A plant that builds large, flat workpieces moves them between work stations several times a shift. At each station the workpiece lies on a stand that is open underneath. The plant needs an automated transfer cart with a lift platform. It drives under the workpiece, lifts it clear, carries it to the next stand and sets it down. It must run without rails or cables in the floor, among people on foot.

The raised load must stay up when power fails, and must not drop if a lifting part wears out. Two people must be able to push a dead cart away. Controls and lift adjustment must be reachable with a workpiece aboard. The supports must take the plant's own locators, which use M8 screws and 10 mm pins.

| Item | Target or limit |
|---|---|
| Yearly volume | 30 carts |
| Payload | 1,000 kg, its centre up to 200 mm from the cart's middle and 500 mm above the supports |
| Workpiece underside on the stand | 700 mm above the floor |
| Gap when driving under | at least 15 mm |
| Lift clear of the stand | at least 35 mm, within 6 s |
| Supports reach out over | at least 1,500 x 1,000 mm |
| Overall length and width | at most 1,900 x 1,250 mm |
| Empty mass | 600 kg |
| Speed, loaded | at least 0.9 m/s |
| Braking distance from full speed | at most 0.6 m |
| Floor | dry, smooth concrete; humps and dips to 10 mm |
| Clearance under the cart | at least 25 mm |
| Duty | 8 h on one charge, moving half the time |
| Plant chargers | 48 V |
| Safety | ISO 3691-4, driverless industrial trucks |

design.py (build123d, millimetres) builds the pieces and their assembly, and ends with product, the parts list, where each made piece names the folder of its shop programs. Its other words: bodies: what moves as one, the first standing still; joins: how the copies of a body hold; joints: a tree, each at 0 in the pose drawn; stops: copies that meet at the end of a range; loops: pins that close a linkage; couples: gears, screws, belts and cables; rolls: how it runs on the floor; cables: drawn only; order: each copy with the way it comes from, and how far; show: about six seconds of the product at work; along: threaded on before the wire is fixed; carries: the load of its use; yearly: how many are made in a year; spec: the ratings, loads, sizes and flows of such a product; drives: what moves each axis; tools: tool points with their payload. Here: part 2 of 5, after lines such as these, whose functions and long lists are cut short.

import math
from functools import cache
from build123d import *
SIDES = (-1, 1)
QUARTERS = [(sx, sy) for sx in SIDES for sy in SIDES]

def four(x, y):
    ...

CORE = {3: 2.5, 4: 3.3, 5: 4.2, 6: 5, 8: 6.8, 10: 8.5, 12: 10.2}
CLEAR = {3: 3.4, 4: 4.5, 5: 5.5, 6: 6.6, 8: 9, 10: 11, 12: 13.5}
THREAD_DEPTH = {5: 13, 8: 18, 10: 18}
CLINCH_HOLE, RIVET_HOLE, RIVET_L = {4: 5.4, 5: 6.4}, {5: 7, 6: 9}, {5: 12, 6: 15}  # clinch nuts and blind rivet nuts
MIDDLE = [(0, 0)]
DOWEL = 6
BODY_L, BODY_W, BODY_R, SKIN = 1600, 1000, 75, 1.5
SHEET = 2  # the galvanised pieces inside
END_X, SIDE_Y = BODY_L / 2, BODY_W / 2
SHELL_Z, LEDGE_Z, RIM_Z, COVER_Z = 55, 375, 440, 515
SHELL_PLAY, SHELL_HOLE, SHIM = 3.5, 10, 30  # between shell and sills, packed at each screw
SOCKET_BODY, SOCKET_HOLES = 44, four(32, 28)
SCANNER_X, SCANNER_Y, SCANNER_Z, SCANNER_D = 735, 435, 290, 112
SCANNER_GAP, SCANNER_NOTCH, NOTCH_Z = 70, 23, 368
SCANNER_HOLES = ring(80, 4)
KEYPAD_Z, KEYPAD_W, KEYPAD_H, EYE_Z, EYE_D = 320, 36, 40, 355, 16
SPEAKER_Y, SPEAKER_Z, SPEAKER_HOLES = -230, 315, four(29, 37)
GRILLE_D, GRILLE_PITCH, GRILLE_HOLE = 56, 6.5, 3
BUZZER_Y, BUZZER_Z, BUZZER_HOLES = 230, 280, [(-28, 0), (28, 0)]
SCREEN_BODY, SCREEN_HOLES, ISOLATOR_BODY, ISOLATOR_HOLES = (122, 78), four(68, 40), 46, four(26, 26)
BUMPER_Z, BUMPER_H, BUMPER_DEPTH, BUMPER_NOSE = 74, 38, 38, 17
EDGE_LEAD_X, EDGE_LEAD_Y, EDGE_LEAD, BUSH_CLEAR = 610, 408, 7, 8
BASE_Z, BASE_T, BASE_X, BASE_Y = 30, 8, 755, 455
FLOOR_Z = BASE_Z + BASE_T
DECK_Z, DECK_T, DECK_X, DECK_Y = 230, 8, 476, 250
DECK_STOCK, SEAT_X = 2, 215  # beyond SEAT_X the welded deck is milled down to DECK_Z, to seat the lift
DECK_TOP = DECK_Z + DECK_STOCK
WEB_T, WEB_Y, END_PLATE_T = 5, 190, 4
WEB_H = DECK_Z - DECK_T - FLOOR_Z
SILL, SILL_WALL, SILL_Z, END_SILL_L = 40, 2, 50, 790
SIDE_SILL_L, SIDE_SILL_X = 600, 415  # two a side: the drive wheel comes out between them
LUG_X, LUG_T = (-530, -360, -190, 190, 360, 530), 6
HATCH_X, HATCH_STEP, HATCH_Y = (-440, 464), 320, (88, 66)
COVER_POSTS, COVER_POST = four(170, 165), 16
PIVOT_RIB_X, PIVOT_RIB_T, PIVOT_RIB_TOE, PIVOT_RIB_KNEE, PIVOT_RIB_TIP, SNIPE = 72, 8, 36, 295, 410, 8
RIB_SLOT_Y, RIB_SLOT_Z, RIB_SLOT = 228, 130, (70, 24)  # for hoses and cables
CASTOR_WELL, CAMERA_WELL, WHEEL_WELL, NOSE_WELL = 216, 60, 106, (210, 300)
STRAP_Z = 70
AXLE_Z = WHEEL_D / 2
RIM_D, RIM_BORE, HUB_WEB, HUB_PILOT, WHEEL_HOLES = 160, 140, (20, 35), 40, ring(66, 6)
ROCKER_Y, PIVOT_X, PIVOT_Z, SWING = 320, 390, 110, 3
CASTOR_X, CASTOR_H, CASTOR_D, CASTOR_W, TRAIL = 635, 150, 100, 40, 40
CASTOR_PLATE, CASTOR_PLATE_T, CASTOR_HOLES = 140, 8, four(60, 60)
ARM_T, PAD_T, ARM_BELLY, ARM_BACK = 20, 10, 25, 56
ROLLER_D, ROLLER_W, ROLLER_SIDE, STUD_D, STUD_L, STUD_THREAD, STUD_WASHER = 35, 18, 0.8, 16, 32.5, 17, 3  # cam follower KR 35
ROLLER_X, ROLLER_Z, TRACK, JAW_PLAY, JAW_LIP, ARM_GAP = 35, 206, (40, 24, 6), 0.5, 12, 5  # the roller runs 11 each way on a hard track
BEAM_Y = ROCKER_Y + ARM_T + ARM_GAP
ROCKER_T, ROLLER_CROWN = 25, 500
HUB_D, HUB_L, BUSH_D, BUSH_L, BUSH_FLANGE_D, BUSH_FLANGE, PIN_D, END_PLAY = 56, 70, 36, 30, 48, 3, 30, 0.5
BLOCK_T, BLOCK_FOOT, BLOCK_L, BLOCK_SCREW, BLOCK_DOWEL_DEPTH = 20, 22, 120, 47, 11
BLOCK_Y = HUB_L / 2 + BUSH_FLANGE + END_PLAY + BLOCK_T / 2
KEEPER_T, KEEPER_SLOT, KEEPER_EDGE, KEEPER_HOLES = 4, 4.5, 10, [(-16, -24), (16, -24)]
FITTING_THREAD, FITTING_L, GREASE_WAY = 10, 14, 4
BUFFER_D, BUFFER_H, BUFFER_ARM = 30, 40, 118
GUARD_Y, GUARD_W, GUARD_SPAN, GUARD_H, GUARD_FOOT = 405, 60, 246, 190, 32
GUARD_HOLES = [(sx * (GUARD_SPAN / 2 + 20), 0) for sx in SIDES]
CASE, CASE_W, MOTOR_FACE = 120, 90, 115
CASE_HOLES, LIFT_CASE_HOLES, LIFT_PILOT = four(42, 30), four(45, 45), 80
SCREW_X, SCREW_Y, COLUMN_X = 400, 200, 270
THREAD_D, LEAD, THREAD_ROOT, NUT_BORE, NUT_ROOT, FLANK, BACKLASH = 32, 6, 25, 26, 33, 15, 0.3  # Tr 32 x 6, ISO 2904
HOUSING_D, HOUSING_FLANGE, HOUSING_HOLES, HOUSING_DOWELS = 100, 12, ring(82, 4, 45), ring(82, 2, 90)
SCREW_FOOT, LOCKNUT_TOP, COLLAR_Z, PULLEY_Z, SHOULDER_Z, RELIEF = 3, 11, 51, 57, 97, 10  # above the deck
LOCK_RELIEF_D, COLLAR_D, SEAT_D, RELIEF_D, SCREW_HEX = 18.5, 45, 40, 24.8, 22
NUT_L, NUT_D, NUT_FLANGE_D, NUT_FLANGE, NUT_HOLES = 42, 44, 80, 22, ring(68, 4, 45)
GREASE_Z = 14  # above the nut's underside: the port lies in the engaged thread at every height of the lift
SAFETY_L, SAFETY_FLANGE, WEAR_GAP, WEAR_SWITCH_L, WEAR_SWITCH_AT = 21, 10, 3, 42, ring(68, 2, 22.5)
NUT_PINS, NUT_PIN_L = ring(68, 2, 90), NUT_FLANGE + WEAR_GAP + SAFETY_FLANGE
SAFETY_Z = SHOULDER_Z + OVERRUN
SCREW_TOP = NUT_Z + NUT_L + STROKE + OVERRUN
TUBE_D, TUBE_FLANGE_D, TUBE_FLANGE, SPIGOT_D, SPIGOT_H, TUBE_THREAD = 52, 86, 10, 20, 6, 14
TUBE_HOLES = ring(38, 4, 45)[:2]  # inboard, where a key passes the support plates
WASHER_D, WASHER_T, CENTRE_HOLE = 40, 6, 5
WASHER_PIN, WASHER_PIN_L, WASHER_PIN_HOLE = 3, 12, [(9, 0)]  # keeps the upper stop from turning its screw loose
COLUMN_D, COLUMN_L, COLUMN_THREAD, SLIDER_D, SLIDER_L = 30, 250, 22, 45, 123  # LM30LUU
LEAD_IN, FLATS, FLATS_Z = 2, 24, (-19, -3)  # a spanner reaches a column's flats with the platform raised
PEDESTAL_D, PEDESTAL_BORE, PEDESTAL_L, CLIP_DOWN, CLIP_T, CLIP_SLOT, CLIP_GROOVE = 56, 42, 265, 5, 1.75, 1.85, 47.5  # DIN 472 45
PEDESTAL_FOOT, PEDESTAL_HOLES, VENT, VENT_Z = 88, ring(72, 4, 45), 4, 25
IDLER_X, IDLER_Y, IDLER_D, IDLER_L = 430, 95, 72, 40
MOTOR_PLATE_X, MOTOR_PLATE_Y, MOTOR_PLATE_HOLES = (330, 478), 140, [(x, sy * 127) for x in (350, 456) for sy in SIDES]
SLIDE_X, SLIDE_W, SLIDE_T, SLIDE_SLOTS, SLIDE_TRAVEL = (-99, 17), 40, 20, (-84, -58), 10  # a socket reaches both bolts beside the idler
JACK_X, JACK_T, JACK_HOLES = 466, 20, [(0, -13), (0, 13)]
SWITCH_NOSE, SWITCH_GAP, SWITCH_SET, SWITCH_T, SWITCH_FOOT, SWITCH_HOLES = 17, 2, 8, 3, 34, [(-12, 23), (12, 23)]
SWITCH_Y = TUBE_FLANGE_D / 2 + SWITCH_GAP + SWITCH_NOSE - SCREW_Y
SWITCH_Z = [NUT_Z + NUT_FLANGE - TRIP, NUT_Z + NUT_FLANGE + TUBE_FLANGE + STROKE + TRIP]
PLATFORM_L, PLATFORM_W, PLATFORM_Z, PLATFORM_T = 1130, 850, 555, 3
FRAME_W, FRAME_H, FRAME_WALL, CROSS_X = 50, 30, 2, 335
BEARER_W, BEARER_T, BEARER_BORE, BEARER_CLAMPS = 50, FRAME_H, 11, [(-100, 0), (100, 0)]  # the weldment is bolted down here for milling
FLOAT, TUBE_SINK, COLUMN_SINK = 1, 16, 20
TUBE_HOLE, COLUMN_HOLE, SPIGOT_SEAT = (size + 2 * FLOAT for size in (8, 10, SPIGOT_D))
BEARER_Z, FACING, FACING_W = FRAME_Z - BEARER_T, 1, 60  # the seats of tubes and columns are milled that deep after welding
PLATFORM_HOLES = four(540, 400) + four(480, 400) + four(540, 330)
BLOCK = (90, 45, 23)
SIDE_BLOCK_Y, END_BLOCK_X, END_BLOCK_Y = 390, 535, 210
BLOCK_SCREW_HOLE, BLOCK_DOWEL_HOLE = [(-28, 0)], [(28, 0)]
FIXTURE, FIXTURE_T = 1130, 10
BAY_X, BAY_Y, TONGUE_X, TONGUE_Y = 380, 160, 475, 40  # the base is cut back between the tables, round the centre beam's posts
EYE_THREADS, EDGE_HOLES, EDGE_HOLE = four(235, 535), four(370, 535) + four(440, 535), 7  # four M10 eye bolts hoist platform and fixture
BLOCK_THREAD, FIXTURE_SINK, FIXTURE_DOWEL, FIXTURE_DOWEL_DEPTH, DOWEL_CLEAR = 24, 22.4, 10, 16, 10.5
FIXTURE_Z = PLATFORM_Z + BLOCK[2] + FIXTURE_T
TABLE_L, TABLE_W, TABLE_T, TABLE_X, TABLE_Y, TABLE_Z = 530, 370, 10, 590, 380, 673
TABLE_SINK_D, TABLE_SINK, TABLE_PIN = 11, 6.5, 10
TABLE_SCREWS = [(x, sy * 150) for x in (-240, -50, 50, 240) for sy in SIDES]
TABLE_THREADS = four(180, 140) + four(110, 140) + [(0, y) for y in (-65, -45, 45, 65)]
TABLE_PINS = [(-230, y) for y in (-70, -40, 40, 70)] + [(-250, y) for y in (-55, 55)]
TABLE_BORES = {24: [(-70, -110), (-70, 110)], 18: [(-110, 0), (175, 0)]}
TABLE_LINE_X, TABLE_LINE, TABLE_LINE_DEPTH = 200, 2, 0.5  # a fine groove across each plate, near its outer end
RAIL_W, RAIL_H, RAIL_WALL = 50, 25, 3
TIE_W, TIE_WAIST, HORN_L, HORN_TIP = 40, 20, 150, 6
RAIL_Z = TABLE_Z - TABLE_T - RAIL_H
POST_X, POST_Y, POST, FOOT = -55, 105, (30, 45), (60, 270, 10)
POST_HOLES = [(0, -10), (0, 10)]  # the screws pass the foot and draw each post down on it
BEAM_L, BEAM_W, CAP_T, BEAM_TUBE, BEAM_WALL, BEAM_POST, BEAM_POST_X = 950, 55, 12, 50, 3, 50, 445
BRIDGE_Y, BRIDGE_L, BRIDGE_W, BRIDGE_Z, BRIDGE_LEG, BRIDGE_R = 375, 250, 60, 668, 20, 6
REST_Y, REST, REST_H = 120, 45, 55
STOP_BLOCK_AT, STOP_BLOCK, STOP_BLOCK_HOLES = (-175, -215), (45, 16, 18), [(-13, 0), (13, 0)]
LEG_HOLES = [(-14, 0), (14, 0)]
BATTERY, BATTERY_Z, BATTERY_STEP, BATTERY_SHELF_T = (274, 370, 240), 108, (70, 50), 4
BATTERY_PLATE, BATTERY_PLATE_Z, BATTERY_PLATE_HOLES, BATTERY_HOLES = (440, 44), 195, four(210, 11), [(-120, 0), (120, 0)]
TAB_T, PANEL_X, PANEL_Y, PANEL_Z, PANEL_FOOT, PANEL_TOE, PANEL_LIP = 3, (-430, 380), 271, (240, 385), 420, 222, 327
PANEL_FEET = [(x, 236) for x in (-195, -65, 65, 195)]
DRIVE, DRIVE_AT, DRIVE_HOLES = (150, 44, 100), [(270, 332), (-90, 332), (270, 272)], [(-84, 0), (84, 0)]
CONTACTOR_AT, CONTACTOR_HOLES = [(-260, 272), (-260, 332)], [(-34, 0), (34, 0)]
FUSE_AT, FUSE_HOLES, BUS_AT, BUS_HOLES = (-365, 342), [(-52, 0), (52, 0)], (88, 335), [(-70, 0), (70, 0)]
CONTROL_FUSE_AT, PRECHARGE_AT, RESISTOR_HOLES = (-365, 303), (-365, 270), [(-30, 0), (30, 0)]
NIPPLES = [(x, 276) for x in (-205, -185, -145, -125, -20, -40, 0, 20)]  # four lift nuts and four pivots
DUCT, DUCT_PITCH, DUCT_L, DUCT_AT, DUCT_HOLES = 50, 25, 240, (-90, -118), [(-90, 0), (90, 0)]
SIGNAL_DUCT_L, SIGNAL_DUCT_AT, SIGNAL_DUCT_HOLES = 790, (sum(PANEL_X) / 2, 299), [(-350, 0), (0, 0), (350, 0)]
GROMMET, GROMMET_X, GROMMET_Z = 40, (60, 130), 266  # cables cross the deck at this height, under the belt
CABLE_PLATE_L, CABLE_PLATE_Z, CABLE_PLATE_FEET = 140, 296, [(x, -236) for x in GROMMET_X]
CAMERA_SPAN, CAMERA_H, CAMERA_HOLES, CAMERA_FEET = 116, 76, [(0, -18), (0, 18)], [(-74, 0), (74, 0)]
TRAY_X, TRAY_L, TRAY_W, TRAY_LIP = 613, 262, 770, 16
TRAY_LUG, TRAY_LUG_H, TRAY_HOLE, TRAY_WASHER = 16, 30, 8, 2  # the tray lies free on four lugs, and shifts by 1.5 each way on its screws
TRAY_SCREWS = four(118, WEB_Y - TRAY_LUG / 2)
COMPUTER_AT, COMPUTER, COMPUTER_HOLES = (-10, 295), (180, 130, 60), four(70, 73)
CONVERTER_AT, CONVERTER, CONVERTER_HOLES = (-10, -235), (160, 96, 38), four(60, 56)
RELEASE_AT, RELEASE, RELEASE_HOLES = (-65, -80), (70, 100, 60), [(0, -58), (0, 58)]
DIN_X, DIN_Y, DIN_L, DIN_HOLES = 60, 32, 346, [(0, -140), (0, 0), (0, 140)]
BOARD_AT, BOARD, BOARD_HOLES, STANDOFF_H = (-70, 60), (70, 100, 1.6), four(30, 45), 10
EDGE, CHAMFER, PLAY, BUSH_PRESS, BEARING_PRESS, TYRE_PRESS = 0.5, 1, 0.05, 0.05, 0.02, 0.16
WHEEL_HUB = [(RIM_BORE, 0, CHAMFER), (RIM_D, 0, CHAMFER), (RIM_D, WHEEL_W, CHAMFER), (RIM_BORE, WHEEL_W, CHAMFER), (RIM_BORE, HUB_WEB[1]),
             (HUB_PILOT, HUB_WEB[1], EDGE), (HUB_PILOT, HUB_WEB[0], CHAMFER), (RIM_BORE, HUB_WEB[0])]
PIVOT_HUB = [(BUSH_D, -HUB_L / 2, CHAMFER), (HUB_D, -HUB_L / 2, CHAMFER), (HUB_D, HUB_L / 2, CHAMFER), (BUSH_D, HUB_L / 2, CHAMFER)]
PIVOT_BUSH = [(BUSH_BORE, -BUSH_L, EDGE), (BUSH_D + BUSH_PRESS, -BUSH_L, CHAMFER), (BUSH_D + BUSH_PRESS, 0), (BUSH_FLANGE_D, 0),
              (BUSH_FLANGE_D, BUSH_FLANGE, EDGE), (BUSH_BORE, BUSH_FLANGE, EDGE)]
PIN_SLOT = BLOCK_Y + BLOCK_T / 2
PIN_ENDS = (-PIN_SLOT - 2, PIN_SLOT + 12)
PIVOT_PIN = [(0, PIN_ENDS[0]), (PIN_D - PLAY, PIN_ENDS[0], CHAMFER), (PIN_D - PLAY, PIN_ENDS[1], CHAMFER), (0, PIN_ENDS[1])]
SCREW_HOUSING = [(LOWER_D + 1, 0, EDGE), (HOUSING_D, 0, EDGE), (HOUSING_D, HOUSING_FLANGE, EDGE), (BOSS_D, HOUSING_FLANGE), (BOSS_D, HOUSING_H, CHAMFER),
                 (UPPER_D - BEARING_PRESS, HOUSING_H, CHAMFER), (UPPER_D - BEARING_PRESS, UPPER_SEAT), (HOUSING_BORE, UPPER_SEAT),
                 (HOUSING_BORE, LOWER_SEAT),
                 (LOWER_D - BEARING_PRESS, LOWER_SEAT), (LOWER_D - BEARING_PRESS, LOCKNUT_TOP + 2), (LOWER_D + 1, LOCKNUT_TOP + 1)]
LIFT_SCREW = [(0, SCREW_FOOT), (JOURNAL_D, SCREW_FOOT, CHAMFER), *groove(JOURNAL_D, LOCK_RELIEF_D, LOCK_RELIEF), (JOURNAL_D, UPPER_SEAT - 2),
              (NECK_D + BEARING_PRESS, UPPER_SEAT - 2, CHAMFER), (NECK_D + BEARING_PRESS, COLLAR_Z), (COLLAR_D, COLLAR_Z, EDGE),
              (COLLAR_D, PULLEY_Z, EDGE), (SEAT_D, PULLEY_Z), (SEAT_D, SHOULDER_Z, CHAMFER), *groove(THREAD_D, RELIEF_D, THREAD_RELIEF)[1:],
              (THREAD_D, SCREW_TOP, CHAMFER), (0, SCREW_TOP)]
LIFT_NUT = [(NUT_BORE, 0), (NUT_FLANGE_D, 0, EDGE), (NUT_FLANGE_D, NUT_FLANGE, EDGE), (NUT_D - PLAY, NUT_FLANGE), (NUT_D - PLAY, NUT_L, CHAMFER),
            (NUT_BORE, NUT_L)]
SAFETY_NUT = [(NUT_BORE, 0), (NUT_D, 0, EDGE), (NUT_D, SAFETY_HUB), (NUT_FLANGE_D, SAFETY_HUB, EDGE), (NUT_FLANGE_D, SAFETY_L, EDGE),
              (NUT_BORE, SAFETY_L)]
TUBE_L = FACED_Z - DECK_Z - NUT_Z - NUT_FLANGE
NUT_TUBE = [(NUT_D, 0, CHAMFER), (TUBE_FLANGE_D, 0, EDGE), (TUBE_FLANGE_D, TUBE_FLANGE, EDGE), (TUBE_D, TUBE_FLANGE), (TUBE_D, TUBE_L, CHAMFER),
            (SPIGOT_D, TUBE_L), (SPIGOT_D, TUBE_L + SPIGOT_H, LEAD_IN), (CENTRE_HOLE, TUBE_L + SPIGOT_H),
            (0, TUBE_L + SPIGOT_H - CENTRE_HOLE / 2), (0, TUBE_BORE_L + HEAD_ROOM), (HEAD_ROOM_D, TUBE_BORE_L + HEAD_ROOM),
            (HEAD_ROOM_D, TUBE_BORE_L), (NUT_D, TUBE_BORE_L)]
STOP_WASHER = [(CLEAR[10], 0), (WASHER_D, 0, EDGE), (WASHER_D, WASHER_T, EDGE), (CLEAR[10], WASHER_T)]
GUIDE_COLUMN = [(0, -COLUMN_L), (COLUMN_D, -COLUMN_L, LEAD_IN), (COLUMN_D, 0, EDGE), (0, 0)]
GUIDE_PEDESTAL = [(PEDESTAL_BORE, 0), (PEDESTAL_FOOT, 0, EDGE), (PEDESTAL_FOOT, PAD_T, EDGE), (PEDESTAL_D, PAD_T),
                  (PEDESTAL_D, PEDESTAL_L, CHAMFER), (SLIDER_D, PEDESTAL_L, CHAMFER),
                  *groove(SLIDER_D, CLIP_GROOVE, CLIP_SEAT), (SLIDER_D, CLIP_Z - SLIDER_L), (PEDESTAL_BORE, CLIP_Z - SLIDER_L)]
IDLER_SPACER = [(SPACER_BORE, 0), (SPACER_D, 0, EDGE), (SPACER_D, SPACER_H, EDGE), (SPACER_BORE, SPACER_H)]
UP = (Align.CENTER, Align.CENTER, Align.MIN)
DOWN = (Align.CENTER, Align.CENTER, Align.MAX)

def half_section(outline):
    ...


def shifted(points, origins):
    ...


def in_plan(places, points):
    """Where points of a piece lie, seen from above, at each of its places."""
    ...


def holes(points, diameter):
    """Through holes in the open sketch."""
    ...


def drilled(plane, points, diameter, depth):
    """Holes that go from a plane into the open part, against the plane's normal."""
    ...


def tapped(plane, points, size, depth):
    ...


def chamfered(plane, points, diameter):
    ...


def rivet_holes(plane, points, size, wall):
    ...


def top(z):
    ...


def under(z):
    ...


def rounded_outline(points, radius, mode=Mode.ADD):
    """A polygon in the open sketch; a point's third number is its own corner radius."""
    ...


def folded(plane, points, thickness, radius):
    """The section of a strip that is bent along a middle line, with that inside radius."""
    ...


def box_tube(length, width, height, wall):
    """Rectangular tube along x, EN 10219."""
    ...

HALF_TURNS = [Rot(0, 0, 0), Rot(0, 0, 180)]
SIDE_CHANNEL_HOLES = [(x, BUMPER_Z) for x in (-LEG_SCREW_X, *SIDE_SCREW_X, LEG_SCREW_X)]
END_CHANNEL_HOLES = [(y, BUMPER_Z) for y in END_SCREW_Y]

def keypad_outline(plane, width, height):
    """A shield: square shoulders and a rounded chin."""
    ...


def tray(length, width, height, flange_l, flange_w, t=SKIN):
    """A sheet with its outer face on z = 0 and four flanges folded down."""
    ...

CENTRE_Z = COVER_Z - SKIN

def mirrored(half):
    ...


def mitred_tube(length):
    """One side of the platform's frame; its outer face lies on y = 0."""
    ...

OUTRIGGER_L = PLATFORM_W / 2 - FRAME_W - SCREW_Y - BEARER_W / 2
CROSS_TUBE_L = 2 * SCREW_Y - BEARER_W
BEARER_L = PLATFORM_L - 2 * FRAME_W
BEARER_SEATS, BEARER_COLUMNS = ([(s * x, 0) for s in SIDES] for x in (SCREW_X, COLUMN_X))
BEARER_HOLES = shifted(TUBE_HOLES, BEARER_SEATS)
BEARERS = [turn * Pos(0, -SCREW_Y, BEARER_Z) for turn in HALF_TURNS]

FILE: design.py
TUBE_SCREWS, PEDESTALS = in_plan(BEARERS, BEARER_HOLES), four(COLUMN_X, SCREW_Y)
# Each block turns its thread to the middle, clear of the support plates
BLOCK_PLACES = ([Pos(x, y, PLATFORM_Z) * HALF_TURNS[x < 0] for x, y in four(CROSS_X, SIDE_BLOCK_Y)]
                + [Pos(x, y, PLATFORM_Z) * Rot(0, 0, math.copysign(90, y)) for x, y in four(END_BLOCK_X, END_BLOCK_Y)])
FIXTURE_SCREWS, FIXTURE_DOWELS = in_plan(BLOCK_PLACES, BLOCK_SCREW_HOLE), in_plan([BLOCK_PLACES[0], BLOCK_PLACES[3]], BLOCK_DOWEL_HOLE)


def key_holes():
    """Through these the platform is unscrewed, with the fixture on it."""
    holes(TUBE_SCREWS, TUBE_SINK + 2)
    holes(PEDESTALS, COLUMN_SINK + 2)


def make_platform_side():
    return mitred_tube(PLATFORM_L)


def make_platform_end():
    return mitred_tube(PLATFORM_W)


def make_outrigger():
    return box_tube(OUTRIGGER_L, FRAME_W, FRAME_H, FRAME_WALL)


def make_cross_tube():
    return box_tube(CROSS_TUBE_L, FRAME_W, FRAME_H, FRAME_WALL)


def make_bearer():
    with BuildPart() as bearer:
        Box(BEARER_L, BEARER_W, BEARER_T, align=UP)
        with Locations(*BEARER_SEATS, *BEARER_COLUMNS):
            Box(FACING_W, BEARER_W, FACING, align=UP, mode=Mode.SUBTRACT)
        drilled(under(FACING), BEARER_SEATS, SPIGOT_SEAT, SPIGOT_H + 1)
        chamfered(under(FACING), BEARER_SEATS, SPIGOT_SEAT)
        for points, hole, sink in ((BEARER_HOLES, TUBE_HOLE, TUBE_SINK), (BEARER_COLUMNS, COLUMN_HOLE, COLUMN_SINK)):
            drilled(top(BEARER_T), points, hole, BEARER_T)
            drilled(top(BEARER_T), points, sink, BEARER_BORE)
        drilled(top(BEARER_T), BEARER_CLAMPS, CLEAR[8], BEARER_T)
    return bearer.part


def make_platform_deck():
    with BuildPart() as deck:
        with BuildSketch():
            RectangleRounded(PLATFORM_L - 8, PLATFORM_W - 8, 3)
            RectangleRounded(480, 300, 30, mode=Mode.SUBTRACT)
            holes(PLATFORM_HOLES, 9)
            holes(in_plan(BEARERS, BEARER_CLAMPS), CLEAR[8])
            key_holes()
        extrude(amount=-PLATFORM_T)
    return deck.part


def make_spacer_block():
    with BuildPart() as block:
        Box(*BLOCK, align=UP)
        tapped(top(BLOCK[2]), BLOCK_SCREW_HOLE, 10, BLOCK_THREAD)
        drilled(top(BLOCK[2]), BLOCK_DOWEL_HOLE, FIXTURE_DOWEL, FIXTURE_DOWEL_DEPTH)
        drilled(top(BLOCK[2]), BLOCK_DOWEL_HOLE, FIXTURE_DOWEL - 0.2, FIXTURE_DOWEL_DEPTH + 0.5)
    return block.part


# Fixture

TABLE_PLACES = [Pos(sx * TABLE_X, sy * TABLE_Y) * Rot(0, 0, 0 if sx > 0 else 180) for sx, sy in QUARTERS]
RAIL_Y = (TABLE_W - RAIL_W) / 2
TIE_L = TABLE_W - 2 * RAIL_W
ARM_HOLES = [(x, y - RAIL_Y) for x, y in TABLE_SCREWS if y > 0]
POST_H = RAIL_Z - FIXTURE_Z - FOOT[2]
BEAM_POST_H = TABLE_Z - CAP_T - FIXTURE_Z
BEAM_TUBE_L = 2 * BEAM_POST_X - BEAM_POST
BRIDGE_LEG_H = BRIDGE_Z - CAP_T - FIXTURE_Z
BRIDGE_LEGS = [(0, s * BRIDGE_Y + t * (BRIDGE_L - BRIDGE_LEG) / 2) for s, t in QUARTERS]
BEAM_POSTS = [(s * BEAM_POST_X, 0) for s in SIDES]
RESTS = [(0, s * REST_Y) for s in SIDES]
STOP_BLOCKS = [STOP_BLOCK_AT, (-STOP_BLOCK_AT[0], -STOP_BLOCK_AT[1])]
FOOT_HOLES = shifted(POST_HOLES, [(0, s * POST_Y) for s in SIDES])
FOOT_SCREWS = shifted(FOOT_HOLES, four(TABLE_X + POST_X, TABLE_Y))
LEG_SCREWS = shifted(LEG_HOLES, BRIDGE_LEGS) + shifted([(y, x) for x, y in LEG_HOLES], BEAM_POSTS) + shifted(LEG_HOLES, RESTS)


def make_fixture_base():
    with BuildPart() as base:
        with BuildSketch():
            RectangleRounded(FIXTURE, FIXTURE, 2)
            bay = mirrored([(FIXTURE, BAY_Y, 0), (BAY_X, BAY_Y), (BAY_X, TONGUE_Y), (TONGUE_X, TONGUE_Y)])
            for s in SIDES:
                rounded_outline([(s * x, s * y, *r) for x, y, *r in bay], 8, Mode.SUBTRACT)
            holes(EYE_THREADS, 10)
            holes(EDGE_HOLES, EDGE_HOLE)
            holes(FOOT_SCREWS, CLEAR[10])
            holes(LEG_SCREWS, CLEAR[8])
            holes(FIXTURE_DOWELS[:1], FIXTURE_DOWEL)
            holes(FIXTURE_DOWELS[1:], DOWEL_CLEAR)  # the second dowel only sets the angle
            key_holes()
            holes(shifted(STOP_BLOCK_HOLES, STOP_BLOCKS), 5)
        extrude(amount=-FIXTURE_T)
        with Locations(*FIXTURE_SCREWS):
            CounterSinkHole(CLEAR[10] / 2, FIXTURE_SINK / 2, counter_sink_angle=90)
    return base.part


def make_support_plate():
    with BuildPart() as plate:
        with BuildSketch():
            RectangleRounded(TABLE_L, TABLE_W, 2)
            holes(TABLE_SCREWS, CLEAR[6])
            holes(TABLE_THREADS, 8)
            holes(TABLE_PINS, TABLE_PIN)
            for diameter, points in TABLE_BORES.items():
                holes(points, diameter)
        extrude(amount=-TABLE_T)
        drilled(Plane.XY, TABLE_SCREWS, TABLE_SINK_D, TABLE_SINK)
        with Locations((TABLE_LINE_X, 0)):
            Box(TABLE_LINE, TABLE_W, TABLE_LINE_DEPTH, align=DOWN, mode=Mode.SUBTRACT)
    return plate.part


def make_left_arm():
    with BuildPart() as arm:
        add(box_tube(TABLE_L, RAIL_W, RAIL_H, RAIL_WALL))
        rivet_holes(top(RAIL_H / 2), ARM_HOLES, 6, RAIL_WALL)
    return arm.part


def make_right_arm():
    with BuildPart() as arm:
        add(make_left_arm())
        mirror(about=Plane.XZ, mode=Mode.REPLACE)
    return arm.part


def make_arm_tie():
    """It lies on both posts, with its horns toward the plate's outer end."""
    end, neck = TIE_L / 2, POST_Y - POST[1] / 2 - 5
    half = [(TIE_WAIST / 2, neck - 15, 20), (HORN_L, end - HORN_TIP, 3), (HORN_L, end), (-TIE_W / 2, end), (-TIE_W / 2, neck, 5),
            (-TIE_WAIST / 2, neck - 15, 20)]
    with BuildPart() as tie:
        with BuildSketch():
            rounded_outline(mirrored(half), 0)
        extrude(amount=RAIL_H / 2, both=True)
    return tie.part


def make_support_post():
    with BuildPart() as post:
        Box(*POST, POST_H, align=UP)
        tapped(under(0), POST_HOLES, 10, THREAD_DEPTH[10])
    return post.part


def make_support_foot():
    with BuildPart() as foot:
        with BuildSketch():
            RectangleRounded(*FOOT[:2], 2)
            holes(FOOT_HOLES, CLEAR[10])
        extrude(amount=FOOT[2])
    return foot.part


def leg(length, width, height):
    """A solid post with two M8 threads in its sole."""
    with BuildPart() as post:
        Box(length, width, height, align=UP)
        tapped(under(0), LEG_HOLES, 8, THREAD_DEPTH[8])
    return post.part


def make_beam_post():
    return leg(BEAM_TUBE, BEAM_POST, BEAM_POST_H)


def make_bridge_leg():
    return leg(BRIDGE_W, BRIDGE_LEG, BRIDGE_LEG_H)


def make_rest_post():
    return leg(REST, REST, REST_H)


def make_beam_tube():
    return box_tube(BEAM_TUBE_L, BEAM_TUBE, BEAM_TUBE, BEAM_WALL)


def make_beam_cap():
    with BuildPart() as cap:
        with BuildSketch():
            RectangleRounded(BEAM_L, BEAM_W, 3)
        extrude(amount=-CAP_T)
    return cap.part


def make_bridge_top():
    with BuildPart() as bar:
        Box(BRIDGE_L, BRIDGE_W, CAP_T, align=DOWN)
        fillet(bar.edges().filter_by(Axis.Y).group_by(Axis.Z)[-1], BRIDGE_R)
    return bar.part


def make_stop_block():
    with BuildPart() as block:
        Box(*STOP_BLOCK, align=UP)
        drilled(top(STOP_BLOCK[2]), STOP_BLOCK_HOLES, CLEAR[5], STOP_BLOCK[2])
    return block.part


# Chassis: upright plates are drawn flat, with their sole on y = 0

END_PLATE_X = BASE_X - END_PLATE_T
BULKHEAD_X = DECK_X - WEB_T
ROCKERS = [Pos(-PIVOT_X, s * ROCKER_Y, PIVOT_Z) for s in SIDES]
BEAMS = [Pos(PIVOT_X, s * BEAM_Y, PIVOT_Z) for s in SIDES]
PIVOTS = [place * HALF_TURNS[turned] for place, turned in zip(ROCKERS + BEAMS, (1, 0, 0, 1))]  # keepers outboard behind, inboard in front
CASTORS = four(CASTOR_X, ROCKER_Y)
BLOCK_HOLES = four(BLOCK_SCREW, BLOCK_Y)
SCREW_UNITS = four(SCREW_X, SCREW_Y)
STRAP_X, STRAP_HOLE = -BULKHEAD_X, [(0, STRAP_Z - FLOOR_Z)]
BLOCK_SCREWS = in_plan(PIVOTS, BLOCK_HOLES)
BLOCK_DOWELS = in_plan(PIVOTS, [(0, s * BLOCK_Y) for s in SIDES])
BUFFERS = in_plan(PIVOTS[:2], [(s * BUFFER_ARM, 0) for s in SIDES])
GUARD_SCREWS = shifted(GUARD_HOLES, [(0, s * GUARD_Y) for s in SIDES])
DECK_SCREWS = PANEL_FEET + CABLE_PLATE_FEET + shifted(DUCT_HOLES, [DUCT_AT])
SWITCH_SCREWS = shifted(SWITCH_HOLES, [(-SCREW_X, SWITCH_Y)])
LIFT_SCREWS = shifted(HOUSING_HOLES, SCREW_UNITS) + shifted(PEDESTAL_HOLES, PEDESTALS) + MOTOR_PLATE_HOLES
LIFT_DOWELS = shifted(HOUSING_DOWELS, SCREW_UNITS)
REAR_PLATE_HOLES = shifted(BATTERY_PLATE_HOLES, [(0, BATTERY_PLATE_Z - FLOOR_Z)])
SILL_X, SILL_Y = (face - SKIN - SHELL_PLAY - SILL / 2 for face in (END_X, SIDE_Y))


def make_base_plate():
    inner, outer = ROCKER_Y - CASE_W / 2 - 8, ROCKER_Y + CASE_W / 2 + 3
    with BuildPart() as base:
        with BuildSketch():
            RectangleRounded(2 * BASE_X, 2 * BASE_Y, 30)
            well = [(-WHEEL_WELL, BASE_Y + 20), (-WHEEL_WELL, inner), (MOTOR_FACE + 185, inner), (MOTOR_FACE + 185, outer), (WHEEL_WELL, outer),
                    (WHEEL_WELL, BASE_Y + 20)]
            for s in SIDES:
                rounded_outline([(x, s * y) for x, y in well[::s]], 10, Mode.SUBTRACT)
            holes(CASTORS, CASTOR_WELL)
            holes(MIDDLE, CAMERA_WELL)
            with Locations((TRAY_X, 0)):
                RectangleRounded(*NOSE_WELL, 40, mode=Mode.SUBTRACT)
            with Locations((STRAP_X + 14, 0)):
                RectangleRounded(14, 36, 4, mode=Mode.SUBTRACT)
            holes(BLOCK_SCREWS + BUFFERS, 8)
            holes(BLOCK_DOWELS, DOWEL)
            holes(GUARD_SCREWS + CAMERA_FEET, 5)
        extrude(amount=BASE_T)
    return base.part


def upright_plate(x0, x1, thickness, windows, threads=(), size=5):
    """A chassis plate with windows, each given by its middle and its length."""
    with BuildPart() as plate:
        with BuildSketch():
            with Locations((x0, 0)):
                Rectangle(x1 - x0, WEB_H, align=(Align.MIN, Align.MIN))
            for x, length in windows:
                with Locations((x, WEB_H / 2)):
                    RectangleRounded(length, WEB_H - 80, 30, mode=Mode.SUBTRACT)
            if threads:
                holes(threads, size)
        extrude(amount=thickness / 2, both=True)
    return plate.part


def make_web():
    """It runs from end to end; the ribs of its side's two pivots stand on it under the deck."""
    return upright_plate(-END_PLATE_X, END_PLATE_X, WEB_T, [(x, 120) for x in (-225, -75, 75, 225)] + [(TRAY_X, 200)])


def make_rear_bulkhead():
    return upright_plate(-WEB_Y, WEB_Y, WEB_T, [(s * 95, 120) for s in SIDES], STRAP_HOLE, 6)


def make_front_bulkhead():
    return upright_plate(-WEB_Y, WEB_Y, WEB_T, [(s * 95, 120) for s in SIDES])


def make_tray_lug():
    with BuildPart() as lug:
        Box(TRAY_LUG, TRAY_LUG, TRAY_LUG_H, align=DOWN)
        tapped(top(0), MIDDLE, 5, THREAD_DEPTH[5])
    return lug.part


def make_end_plate():
    return upright_plate(-END_SILL_L / 2, END_SILL_L / 2, END_PLATE_T, [(s * y, 140) for s in SIDES for y in (95, 290)])


def make_rear_plate():
    """The battery slides out through its notch."""
    with BuildPart() as plate:
        add(upright_plate(-END_SILL_L / 2, END_SILL_L / 2, END_PLATE_T, [(s * 300, 120) for s in SIDES], REAR_PLATE_HOLES))
        with Locations((0, BATTERY_Z - BATTERY_SHELF_T - FLOOR_Z)):
            Box(2 * WEB_Y, WEB_H, END_PLATE_T, align=(Align.CENTER, Align.MIN, Align.CENTER), mode=Mode.SUBTRACT)
    return plate.part


BATTERY_SHELF_L = BASE_X - DECK_X


def make_battery_shelf():
    with BuildPart() as shelf:
        with BuildSketch():
            Rectangle(BATTERY_SHELF_L, 2 * WEB_Y)
            RectangleRounded(BATTERY_SHELF_L - 70, 2 * WEB_Y - 80, 30, mode=Mode.SUBTRACT)
        extrude(amount=-BATTERY_SHELF_T)
    return shelf.part


def make_pivot_rib():
    """Leads a pivot's load into web and deck; its toe passes under the rocker or beam."""
    root, tip = WEB_Y + WEB_T, PIVOT_RIB_TIP
    with BuildPart() as rib:
        with BuildSketch():
            rounded_outline([(root + SNIPE, 0), (tip, 0), (tip, SNIPE), (tip - 50, PIVOT_RIB_TOE, 20), (PIVOT_RIB_KNEE, PIVOT_RIB_TOE, 30),
                             (DECK_Y - 4, WEB_H), (root + SNIPE, WEB_H), (root, WEB_H - SNIPE), (root, SNIPE)], 0)
            with Locations((RIB_SLOT_Y, RIB_SLOT_Z - FLOOR_Z)):
                SlotOverall(*RIB_SLOT, rotation=90, mode=Mode.SUBTRACT)
        extrude(amount=PIVOT_RIB_T / 2, both=True)
    return rib.part


def make_sill_lug():
    """It cradles a side sill, and the shell stands on its toe."""
    inner, outer, seat, toe, heel = SILL_Y - SILL / 2, SILL_Y + SILL / 2 + EDGE, SILL_Z - FLOOR_Z, SHELL_Z - FLOOR_Z, BASE_Y - 45
    with BuildPart() as lug:
        with BuildSketch():
            rounded_outline([(heel, 0), (BASE_Y, 0), (SIDE_Y, seat - 6), (SIDE_Y, toe), (outer, toe), (outer, seat), (inner, seat),
                             (inner, seat + 34), (inner - 10, seat + 34), (heel, 10)], 0)
        extrude(amount=LUG_T / 2, both=True)
    return lug.part


def on_sill(points):
    return [(x, z - SILL_Z - SILL / 2) for x, z in points]


def sill(length, screws):
    with BuildPart() as tube:
        add(box_tube(length, SILL, SILL, SILL_WALL))
        rivet_holes(Plane.XZ.offset(SILL / 2), on_sill(screws), 5, SILL_WALL)
    return tube.part


SIDE_SILL_HOLES = [(x - SIDE_SILL_X, z) for x, z in SIDE_CHANNEL_HOLES if x > 0]
SIDE_SILL_LEAD = [(EDGE_LEAD_X - SIDE_SILL_X, BUMPER_Z)]


def make_side_sill():
    with BuildPart() as tube:
        add(sill(SIDE_SILL_L, SIDE_SILL_HOLES))
        drilled(Plane.XZ.offset(SILL / 2), on_sill(SIDE_SILL_LEAD), BUSH_CLEAR, SILL)
    return tube.part


def make_end_sill():
    return sill(END_SILL_L, END_CHANNEL_HOLES)


def deck_blank():
    (x0, x1), (wide, narrow) = HATCH_X, HATCH_Y
    with BuildPart() as blank:
        with BuildSketch(top(DECK_STOCK)):
            RectangleRounded(2 * DECK_X, 2 * DECK_Y, 4)
            rounded_outline(mirrored([(x1, narrow), (HATCH_STEP, narrow), (HATCH_STEP, wide), (x0, wide)]), 8, Mode.SUBTRACT)
        extrude(amount=-DECK_STOCK - DECK_T)
    return blank.part


def make_lift_deck():
    with BuildPart() as deck:
        add(deck_blank())
        with Locations(*[(s * (SEAT_X + DECK_X) / 2, 0) for s in SIDES]):
            Box(DECK_X - SEAT_X, 2 * DECK_Y, DECK_STOCK, align=UP, mode=Mode.SUBTRACT)
        for points, diameter in ((LIFT_SCREWS, 8), (LIFT_DOWELS, DOWEL), (DECK_SCREWS + SWITCH_SCREWS, 5)):
            drilled(top(DECK_STOCK), points, diameter, DECK_STOCK + DECK_T)
    return deck.part


COVER_POST_H = CENTRE_Z - SKIN - DECK_TOP


def make_cover_post():
    with BuildPart() as post:
        Box(COVER_POST, COVER_POST, COVER_POST_H, align=UP)
        tapped(top(COVER_POST_H), MIDDLE, 5, THREAD_DEPTH[5])
    return post.part


# Rockers and beams: the pivot is the y axis

AXLE = (PIVOT_X, AXLE_Z - PIVOT_Z)
CASE_TOP = AXLE[1] + CASE / 2
CASTOR_ARM, CASTOR_SEAT = CASTOR_X - PIVOT_X, CASTOR_H + PAD_T - PIVOT_Z
TAIL_EYE, JAW_X = (ROLLER_X - PIVOT_X, ROLLER_Z - PIVOT_Z), ROLLER_X + PIVOT_X
JAW_FLOOR, JAW_ROOF = TAIL_EYE[1] - ROLLER_D / 2 - TRACK[2], TAIL_EYE[1] + ROLLER_D / 2 + JAW_PLAY
BELLY = BUFFER_ARM + BUFFER_D / 2 + 6
KEEL_WEB = 0.8  # under the hub, in plate thicknesses


def keel(thickness):
    depth = HUB_D / 2 + KEEL_WEB * thickness
    return [(-55, -ARM_BELLY, 20), (-22, -depth, 30), (22, -depth, 30), (55, -ARM_BELLY, 20)]


def swinging_plate(thickness, outline, *windows):
    with BuildPart() as arm:
        with BuildSketch(Plane.XZ):
            rounded_outline(outline, 0)
            for window in windows:
                rounded_outline(window, 10, Mode.SUBTRACT)
            Circle(HUB_D / 2 + 0.2, mode=Mode.SUBTRACT)
        extrude(amount=thickness / 2, both=True)
    return arm.part


def make_rocker_arm():
    """Its nose is a jaw for the beam's roller."""
    nose, seat, axle, crown = CASE_TOP + PAD_T, CASTOR_SEAT, AXLE[0], JAW_ROOF + JAW_LIP
    belly = [(CASTOR_PLATE / 2 + 14 - CASTOR_ARM, seat, 12), (-BELLY, -ARM_BELLY, 8), *keel(ROCKER_T), (BELLY, -ARM_BELLY, 12)]
    over_reducer = [(axle - CASE / 2 - 14, nose, 12), (axle + CASE / 2, nose), (axle + CASE / 2, JAW_FLOOR, 3)]
    jaw = [(JAW_X - 34, JAW_FLOOR, 12), (JAW_X - 34, JAW_ROOF, 12), (JAW_X + 15, JAW_ROOF), (JAW_X + 15, crown, 6), (axle - 60, crown, 60)]
    over_castor = [(90 - CASTOR_ARM, seat + 48, 60), (-CASTOR_ARM - 50, seat + 16, 6), (-CASTOR_ARM - 50, seat)]
    return swinging_plate(ROCKER_T, belly + over_reducer + jaw + [(70, ARM_BACK, 60), (-60, ARM_BACK, 60)] + over_castor)


def make_beam_arm():
    """Its tail reaches back over the drive motor."""
    (x, z), seat, eye = TAIL_EYE, CASTOR_SEAT, 18
    tail = [(x - eye, z + eye, eye - 1), (x - eye, z - eye, eye - 1), (-280, z - eye, 100), (-92, 68, 25), (-82, -ARM_BELLY, 12)]
    over_castor = [(90, -ARM_BELLY, 20), (CASTOR_ARM - CASTOR_PLATE / 2 - 14, seat, 12), (CASTOR_ARM + 50, seat), (CASTOR_ARM + 50, seat + 16, 6),
                   (CASTOR_ARM - 75, seat + 46, 60), (-90, 124, 100)]
    with BuildPart() as arm:
        add(swinging_plate(ARM_T, tail + keel(ARM_T) + over_castor, [(-30, 48), (50, 40), (90, 70), (-30, 86)]))
        drilled(Plane.XZ.offset(ARM_T / 2), [TAIL_EYE], STUD_D, ARM_T)
    return arm.part


def make_roller_track():
    with BuildPart() as track:
        Box(*TRACK, align=UP)
    return track.part


def pad(length, width, points, diameter):
    with BuildPart() as plate:
        with BuildSketch():
            RectangleRounded(length, width, 6)
            holes(points, diameter)
        extrude(amount=PAD_T)
    return plate.part


def make_castor_pad():
    return pad(CASTOR_PLATE, CASTOR_PLATE, CASTOR_HOLES, 10)


def make_reducer_pad():
    return pad(CASE, CASE_W, CASE_HOLES, CLEAR[10])


def turned(outline):
    with BuildPart() as part:
        revolve(half_section(outline), Axis.Z)
    return part.part


def make_pivot_hub():
    return turned(PIVOT_HUB)


def make_pivot_bush():
    return turned(PIVOT_BUSH)

def make_pivot_pin():
    with BuildPart() as pin:
        revolve(half_section(PIVOT_PIN), Axis.Z)
        tapped(top(PIN_ENDS[1]), MIDDLE, 8, FITTING_THREAD)
        drilled(top(PIN_ENDS[1]), MIDDLE, CORE[8], PIN_ENDS[1] + GREASE_WAY)
        drilled(Plane.XZ.rotated((0, 0, 180)).offset(PIN_D), MIDDLE, GREASE_WAY, PIN_D)
        with Locations((0, KEEPER_EDGE, PIN_SLOT)):
            Box(PIN_D, PIN_D, KEEPER_SLOT, align=(Align.CENTER, Align.MIN, Align.MIN), mode=Mode.SUBTRACT)
    return pin.part


BLOCK_SOLE = FLOOR_Z - PIVOT_Z


def make_pivot_block():
    half = [(BLOCK_L / 2, BLOCK_SOLE), (BLOCK_L / 2, BLOCK_SOLE + BLOCK_FOOT, 2), (PIN_D, BLOCK_SOLE + BLOCK_FOOT, 8), (PIN_D, PIN_D, 22)]
    with BuildPart() as block:
        with BuildSketch(Plane.XZ):
            rounded_outline(half + [(-p[0], *p[1:]) for p in reversed(half)], 0)
            Circle(PIN_D / 2, mode=Mode.SUBTRACT)
            holes(KEEPER_HOLES, 6)
        extrude(amount=BLOCK_T / 2, both=True)
        chamfered(Plane.ZX.offset(BLOCK_T / 2), MIDDLE, PIN_D)
        drilled(under(BLOCK_SOLE), [(s * BLOCK_SCREW, 0) for s in SIDES], CLEAR[8], BLOCK_FOOT)
        drilled(under(BLOCK_SOLE), MIDDLE, DOWEL, BLOCK_DOWEL_DEPTH)
        drilled(under(BLOCK_SOLE), MIDDLE, DOWEL - 0.2, BLOCK_DOWEL_DEPTH + 2)
    return block.part


def make_keeper():
    with BuildPart() as keeper:
        with BuildSketch():
            with Locations((0, -KEEPER_EDGE - 0.1)):
                RectangleRounded(54, 25, 2, align=(Align.CENTER, Align.MAX))
            holes(KEEPER_HOLES, CLEAR[6])
        extrude(amount=KEEPER_T)
    return keeper.part


def make_wheel_hub():
    with BuildPart() as hub:
        revolve(half_section(WHEEL_HUB), Axis.Z)
        drilled(top(HUB_WEB[1]), WHEEL_HOLES, CLEAR[10], HUB_WEB[1])
    return hub.part


def hat(span, height, foot, width, points):
    """A strap with two feet on z = 0."""
    x, mid = span / 2 - SHEET / 2, SHEET / 2
    with BuildPart() as strap:
        line = [(-span / 2 - foot, mid), (-x, mid), (-x, height - mid), (x, height - mid), (x, mid), (span / 2 + foot, mid)]
        extrude(folded(Plane.XZ, line, SHEET, SHEET), width / 2, both=True)
        drilled(top(SHEET), points, CLEAR[5], SHEET)
    return strap.part


def make_wheel_guard():
    return hat(GUARD_SPAN, GUARD_H, GUARD_FOOT, GUARD_W, GUARD_HOLES)


# Lift: heights of a screw unit count from the deck

def groove_width(diameter, play):
    """Of the screw's groove at that diameter."""
    return LEAD / 2 + play + (diameter - THREAD_D + LEAD / 2) * math.tan(math.radians(FLANK))


def thread_turn(inner, outer, inner_width, outer_width):
    """One turn of a trapezoidal groove that starts on +x at z = 0."""
    section = half_section([(inner, -inner_width / 2), (outer, -outer_width / 2), (outer, outer_width / 2), (inner, inner_width / 2)])
    with BuildPart() as turn:
        with BuildLine() as path:
            Helix(LEAD, LEAD, (THREAD_D - LEAD / 2) / 2)
        sweep(section, path.wire(), is_frenet=True)
    return turn.part


def make_lift_screw():
    turn = thread_turn(THREAD_ROOT, NUT_ROOT, groove_width(THREAD_ROOT, BACKLASH), groove_width(NUT_ROOT, BACKLASH))
    with BuildPart() as shaft:
        revolve(half_section(LIFT_SCREW), Axis.Z)
        with BuildSketch(top(SHOULDER_Z)):  # a spanner turns the screw here in its slack pulley, with the platform up and propped
            Circle(SEAT_D / 2)
            RegularPolygon(SCREW_HEX / 2, 6, major_radius=False, mode=Mode.SUBTRACT)
        extrude(amount=RELIEF, mode=Mode.SUBTRACT)
        for z in range(SAFETY_Z, SCREW_TOP + LEAD, LEAD):
            add(Pos(0, 0, z) * turn, mode=Mode.SUBTRACT, clean=False)
        tapped(top(SCREW_TOP), MIDDLE, 10, THREAD_DEPTH[10])
        drilled(top(SCREW_TOP), WASHER_PIN_HOLE, WASHER_PIN, WASHER_PIN_L - WASHER_T + 1)
    return shaft.part


NUT_PORT = Plane((NUT_FLANGE_D / 2, 0, GREASE_Z), x_dir=(0, 1, 0), z_dir=(1, 0, 0))
NUT_WAY = (NUT_FLANGE_D - NUT_BORE) / 2 + 1


def trapezoidal_nut(outline, length):
    turn = thread_turn(THREAD_ROOT, NUT_ROOT, LEAD - groove_width(THREAD_ROOT, 0), LEAD - groove_width(NUT_ROOT, 0))
    with BuildPart() as nut:
        revolve(half_section(outline), Axis.Z)
        for z in range(-3 * LEAD // 2, length + LEAD // 2, LEAD):
            add(Pos(0, 0, z) * turn, mode=Mode.SUBTRACT, clean=False)
    return nut.part


def make_lift_nut():
    with BuildPart() as nut:
        add(trapezoidal_nut(LIFT_NUT, NUT_L), clean=False)
        drilled(top(NUT_FLANGE), NUT_HOLES, 6, NUT_FLANGE)
        drilled(top(NUT_FLANGE), NUT_PINS, DOWEL, NUT_FLANGE)
        drilled(top(NUT_FLANGE), WEAR_SWITCH_AT[:1], 8, NUT_FLANGE)
        tapped(NUT_PORT, MIDDLE, 8, FITTING_THREAD)
        drilled(NUT_PORT, MIDDLE, GREASE_WAY, NUT_WAY)  # into the thread
    return nut.part


def make_safety_nut():
    with BuildPart() as nut:
        add(trapezoidal_nut(SAFETY_NUT, SAFETY_L), clean=False)
        drilled(top(SAFETY_L), NUT_PINS, CLEAR[DOWEL], SAFETY_FLANGE)
    return nut.part


def make_screw_housing():
    with BuildPart() as housing:
        revolve(half_section(SCREW_HOUSING), Axis.Z)
        drilled(top(HOUSING_FLANGE), HOUSING_HOLES, CLEAR[8], HOUSING_FLANGE)
        drilled(top(HOUSING_FLANGE), HOUSING_DOWELS, DOWEL, HOUSING_FLANGE)
    return housing.part


def make_nut_tube():
    with BuildPart() as tube:
        revolve(half_section(NUT_TUBE), Axis.Z)
        drilled(top(TUBE_FLANGE), NUT_HOLES, CLEAR[6], TUBE_FLANGE)
        drilled(top(TUBE_FLANGE), WEAR_SWITCH_AT, CLEAR[8], TUBE_FLANGE)
        tapped(top(TUBE_L), TUBE_HOLES, 8, TUBE_THREAD)
    return tube.part


def make_stop_washer():
    with BuildPart() as stop:
        revolve(half_section(STOP_WASHER), Axis.Z)
        drilled(top(WASHER_T), WASHER_PIN_HOLE, WASHER_PIN, WASHER_T)
    return stop.part


def make_guide_column():
    with BuildPart() as column:
        revolve(half_section(GUIDE_COLUMN), Axis.Z)
        tapped(top(0), MIDDLE, 10, COLUMN_THREAD)
        with Locations(*[(0, s * (FLATS + COLUMN_D) / 2, FLATS_Z[0]) for s in SIDES]):
            Box(COLUMN_D, COLUMN_D, FLATS_Z[1] - FLATS_Z[0], align=UP, mode=Mode.SUBTRACT)
    return column.part


def make_guide_pedestal():
    """One turned piece, so that the bush's seat stands square on the sole."""
    with BuildPart() as pedestal:
        revolve(half_section(GUIDE_PEDESTAL), Axis.Z)
        drilled(top(PAD_T), PEDESTAL_HOLES, CLEAR[8], PAD_T)
        drilled(Plane.YZ.offset(PEDESTAL_D / 2), [(0, VENT_Z)], VENT, PEDESTAL_D / 2)
    return pedestal.part


IDLERS = [(IDLER_X, s * IDLER_Y) for s in SIDES]
JACKS = [(JACK_X, s * IDLER_Y) for s in SIDES]
SLIDE_BOLTS = shifted([(x, 0) for x in SLIDE_SLOTS], IDLERS)
JACK_SCREWS = shifted(JACK_HOLES, JACKS)
LIFT_REDUCER_SCREWS = shifted(LIFT_CASE_HOLES, [(SCREW_X, 0)])


def make_motor_plate():
    with BuildPart() as plate:
        with BuildSketch():
            with Locations((sum(MOTOR_PLATE_X) / 2, 0)):
                RectangleRounded(MOTOR_PLATE_X[1] - MOTOR_PLATE_X[0], 2 * MOTOR_PLATE_Y, 6)
            holes([(SCREW_X, 0)], LIFT_PILOT)
            holes(MOTOR_PLATE_HOLES + LIFT_REDUCER_SCREWS, CLEAR[8])
            holes(SLIDE_BOLTS, 8)
            holes(JACK_SCREWS, 6)
        extrude(amount=PAD_T)
        chamfered(under(0), [(SCREW_X, 0)], LIFT_PILOT)
    return plate.part


def make_idler_slide():
    with BuildPart() as slide:
        with BuildSketch():
            with Locations((sum(SLIDE_X) / 2, 0)):
                Rectangle(SLIDE_X[1] - SLIDE_X[0], SLIDE_W)
            with Locations(*[(x, 0) for x in SLIDE_SLOTS]):
                SlotCenterToCenter(SLIDE_TRAVEL, CLEAR[8], mode=Mode.SUBTRACT)
            Circle(6, mode=Mode.SUBTRACT)
        extrude(amount=SLIDE_T)
    return slide.part


def make_jack_block():
    with BuildPart() as block:
        Box(JACK_T, SLIDE_W, SLIDE_T, align=UP)
        drilled(top(SLIDE_T), JACK_HOLES, CLEAR[6], SLIDE_T)
        drilled(Plane.YZ.offset(JACK_T / 2), [(0, SLIDE_T / 2)], 8, JACK_T)
    return block.part


def make_idler_spacer():
    return turned(IDLER_SPACER)


def make_switch_bracket():
    mid = SWITCH_T / 2
    with BuildPart() as bracket:
        extrude(folded(Plane.YZ, [(mid, SWITCH_Z[1] + 18), (mid, mid), (SWITCH_FOOT, mid)], SWITCH_T, SWITCH_T), 22, both=True)
        with BuildSketch(Plane.XZ), Locations(*[(0, z) for z in SWITCH_Z]):
            SlotCenterToCenter(SWITCH_SET, 12.5, rotation=90)
        extrude(amount=-SWITCH_T, mode=Mode.SUBTRACT)
        drilled(top(SWITCH_T), SWITCH_HOLES, CLEAR[5], SWITCH_T)
    return bracket.part


# Mounts of the electrics

def make_battery_plate():
    with BuildPart() as plate:
        with BuildSketch():
            RectangleRounded(*BATTERY_PLATE, 4)
            holes(BATTERY_PLATE_HOLES, CLEAR[5])
            holes(BATTERY_HOLES, CLEAR[6])
        extrude(amount=TAB_T)
    return plate.part


PANEL_FACE = Plane((0, PANEL_Y, 0), x_dir=(1, 0, 0), z_dir=(0, 1, 0))
GROMMETS = [(x, GROMMET_Z) for x in GROMMET_X]
POWER_SCREWS = (shifted(DRIVE_HOLES, DRIVE_AT) + shifted(CONTACTOR_HOLES, CONTACTOR_AT) + shifted(FUSE_HOLES, [FUSE_AT])
                + shifted(RESISTOR_HOLES, [CONTROL_FUSE_AT, PRECHARGE_AT]) + shifted(BUS_HOLES, [BUS_AT]))
SIGNAL_DUCT_SCREWS = shifted(SIGNAL_DUCT_HOLES, [SIGNAL_DUCT_AT])


def on_panel(points):
    return [(x, -z) for x, z in points]


def deck_angle(side, height):
    """The section of an upright that stands outside the belt, with its foot on the deck."""
    y, z = side * (PANEL_Y - TAB_T / 2), DECK_TOP + TAB_T / 2
    return folded(Plane.YZ, [(side * PANEL_TOE, z), (y, z), (y, height)], TAB_T, TAB_T)


def make_cable_plate():
    with BuildPart() as plate:
        extrude(Pos(sum(GROMMET_X) / 2, 0) * deck_angle(-1, CABLE_PLATE_Z), CABLE_PLATE_L / 2, both=True)
        drilled(Plane.XZ.offset(PANEL_Y), GROMMETS, GROMMET, TAB_T)
        drilled(top(DECK_TOP + TAB_T), CABLE_PLATE_FEET, CLEAR[5], TAB_T)
    return plate.part


def make_power_panel():
    y, z = PANEL_Y - TAB_T / 2, PANEL_Z[1] - TAB_T / 2
    with BuildPart() as panel:
        extrude(deck_angle(1, GROMMET_Z), PANEL_FOOT / 2, both=True)
        extrude(folded(Plane.YZ.offset(PANEL_X[0]), [(y, PANEL_Z[0]), (y, z), (PANEL_LIP, z)], TAB_T, TAB_T), PANEL_X[1] - PANEL_X[0], dir=(1, 0, 0))
        for points, diameter in ((GROMMETS, GROMMET), (NIPPLES, 8), (POWER_SCREWS, 5)):
            drilled(PANEL_FACE, on_panel(points), diameter, TAB_T)
        drilled(top(PANEL_Z[1]), SIGNAL_DUCT_SCREWS, 5, TAB_T)
        drilled(top(DECK_TOP + TAB_T), PANEL_FEET, CLEAR[5], TAB_T)
    return panel.part


def make_camera_bracket():
    with BuildPart() as bracket:
        add(hat(CAMERA_SPAN, CAMERA_H, 26, 56, CAMERA_FEET))
        drilled(top(CAMERA_H), CAMERA_HOLES, CLEAR[4], SHEET)
        drilled(top(CAMERA_H), MIDDLE, 18, SHEET)
    return bracket.part


UNIT_SCREWS = shifted(COMPUTER_HOLES, [COMPUTER_AT]) + shifted(CONVERTER_HOLES, [CONVERTER_AT]) + shifted(RELEASE_HOLES, [RELEASE_AT])
RAIL_SCREWS = shifted(DIN_HOLES, [(DIN_X, DIN_Y)])
STANDOFFS = shifted(BOARD_HOLES, [BOARD_AT])


def make_control_tray():
    """A pan: its lips stand up, clear of the chassis."""
    with BuildPart() as panel:
        add(tray(TRAY_L, TRAY_W, TRAY_LIP, TRAY_L - 6 * SHEET, TRAY_W - 6 * SHEET, SHEET))
        mirror(about=top(-SHEET / 2), mode=Mode.REPLACE)
        for points, diameter in ((UNIT_SCREWS + RAIL_SCREWS, CLINCH_HOLE[4]), (STANDOFFS, 4.2), (TRAY_SCREWS, TRAY_HOLE)):
            drilled(Plane.XY, points, diameter, SHEET)
    return panel.part


def make_light_board():
    with BuildPart() as board:
        with BuildSketch():
            Rectangle(*BOARD[:2])
            holes(BOARD_HOLES, 3.2)
        extrude(amount=BOARD[2])
    return board.part


# Bought units on the shell: the panel's outer face is z = 0

def make_scanner():
    """Safety laser scanner, 275 degrees; its keypad looks along +x."""
    collar, hood = NOTCH_Z + 1 - SCANNER_Z, LEDGE_Z + 3 - SCANNER_Z
    with BuildPart() as scanner:
        revolve(half_section([(0, 0), (SCANNER_D, 0, 2), (SCANNER_D, collar), (126, collar), (126, hood, 3), (84, hood), (84, hood + 6), (103, hood + 36),
                              (103, RIM_Z - 2 - SCANNER_Z, 3), (0, RIM_Z - 2 - SCANNER_Z)]), Axis.Z)
        with Locations((-SCANNER_D / 2, 0, 10)):
            Box(14, 40, 30, align=UP)
        drilled(under(0), SCANNER_HOLES, 4, 9)
    return scanner.part


def make_scanner_keypad():
    plane = Plane((0, 0, -SCANNER_Z), x_dir=(0, 1, 0), z_dir=(1, 0, 0))
    face = SCANNER_D / 2 + 2
    with BuildPart() as keypad:
        extrude(keypad_outline(plane, KEYPAD_W - 2, KEYPAD_H - 2), face, dir=(1, 0, 0))
        Cylinder(SCANNER_D / 2, 200, mode=Mode.SUBTRACT)
        Cylinder(face, 200, mode=Mode.INTERSECT)
        drilled(plane.offset(face), [(u, KEYPAD_Z + v) for u in (-11, 0, 11) for v in (11, -3)], 7, 1.8)
    return keypad.part


def panel_device(head):
    """A 22 mm panel device: its head's outline, on an M22 x 1 neck."""
    with BuildPart() as device:
        revolve(half_section([(0, -14), (22, -14, 0.5), (22, 0), *head]), Axis.Z)
    return device.part


def make_stop_button():
    return panel_device([(38, 0), (38, 13, 1), (34, 13), (34, 15), (42, 15, 1), (42, 29, 3), (0, 31)])


def make_reset_button():
    return panel_device([(30, 0), (30, 9, 1.5), (23, 9), (23, 11, 1), (0, 11)])


def make_release_switch():
    with BuildPart() as switch:
        add(panel_device([(30, 0), (30, 14, 1.5), (0, 14)]))
        with Locations((0, 0, 14)):
            Box(2, 9, 8, align=DOWN, mode=Mode.SUBTRACT)
    return switch.part


def make_antenna():
    return panel_device([(48, 0), (48, 16, 6), (0, 16)])


def make_contact_block():
    """The ring nut of a panel device, with its terminals behind."""
    with BuildPart() as block:
        Cylinder(16, 16, align=DOWN)
        with Locations((0, 0, -16)):
            Box(30, 36, 24, align=DOWN)
        drilled(Plane.XY, MIDDLE, 22, 15)
    return block.part


def make_charging_socket():
    """Its rubber flap lies shut, with the pull tab below."""
    with BuildPart() as socket:
        with BuildSketch():
            RectangleRounded(88, 76, 9)
        extrude(amount=18)
        fillet(socket.edges().group_by(Axis.Z)[-1], 3)
        with Locations((0, -43, 12)):
            Box(18, 14, 5, align=UP)
        Box(SOCKET_BODY, SOCKET_BODY, 30, align=DOWN)
        drilled(under(0), SOCKET_HOLES, 4, 10)
    return socket.part


def make_speaker():
    with BuildPart() as speaker:
        with BuildSketch():
            RectangleRounded(70, 86, 6)
            holes(SPEAKER_HOLES, 3)
        extrude(amount=-6)
        revolve(half_section([(0, -34), (40, -34, 2), (40, -22), (64, -6), (0, -6)]), Axis.Z)
        revolve(half_section([(0, -12), (16, -12), (GRILLE_D + 2, 0), (0, 0)]), Axis.Z, mode=Mode.SUBTRACT)
    return speaker.part


def make_buzzer():
    with BuildPart() as buzzer:
        with BuildSketch():
            SlotOverall(68, 14)
            holes(BUZZER_HOLES, 3)
        extrude(amount=-6)
        Cylinder(20, 24, align=DOWN)
        drilled(under(-24), [(10, 0)], 5, 6)
    return buzzer.part


def make_touch_screen():
    with BuildPart() as screen:
        with BuildSketch():
            RectangleRounded(150, 96, 5)
            holes(SCREEN_HOLES, CLEAR[4])
        extrude(amount=5)
        with Locations((0, 0, 5)):
            Box(96, 54, 1, align=DOWN, mode=Mode.SUBTRACT)
        Box(*SCREEN_BODY, 30, align=DOWN)
    return screen.part


def make_isolator():
    with BuildPart() as isolator:
        with BuildSketch():
            RectangleRounded(66, 66, 5)
            holes(ISOLATOR_HOLES, CLEAR[4])
        extrude(amount=5)
        Cylinder(22, 12, align=UP)
        Box(10, 42, 28, align=UP)
        Cylinder(ISOLATOR_BODY / 2, 36, align=DOWN)
    return isolator.part
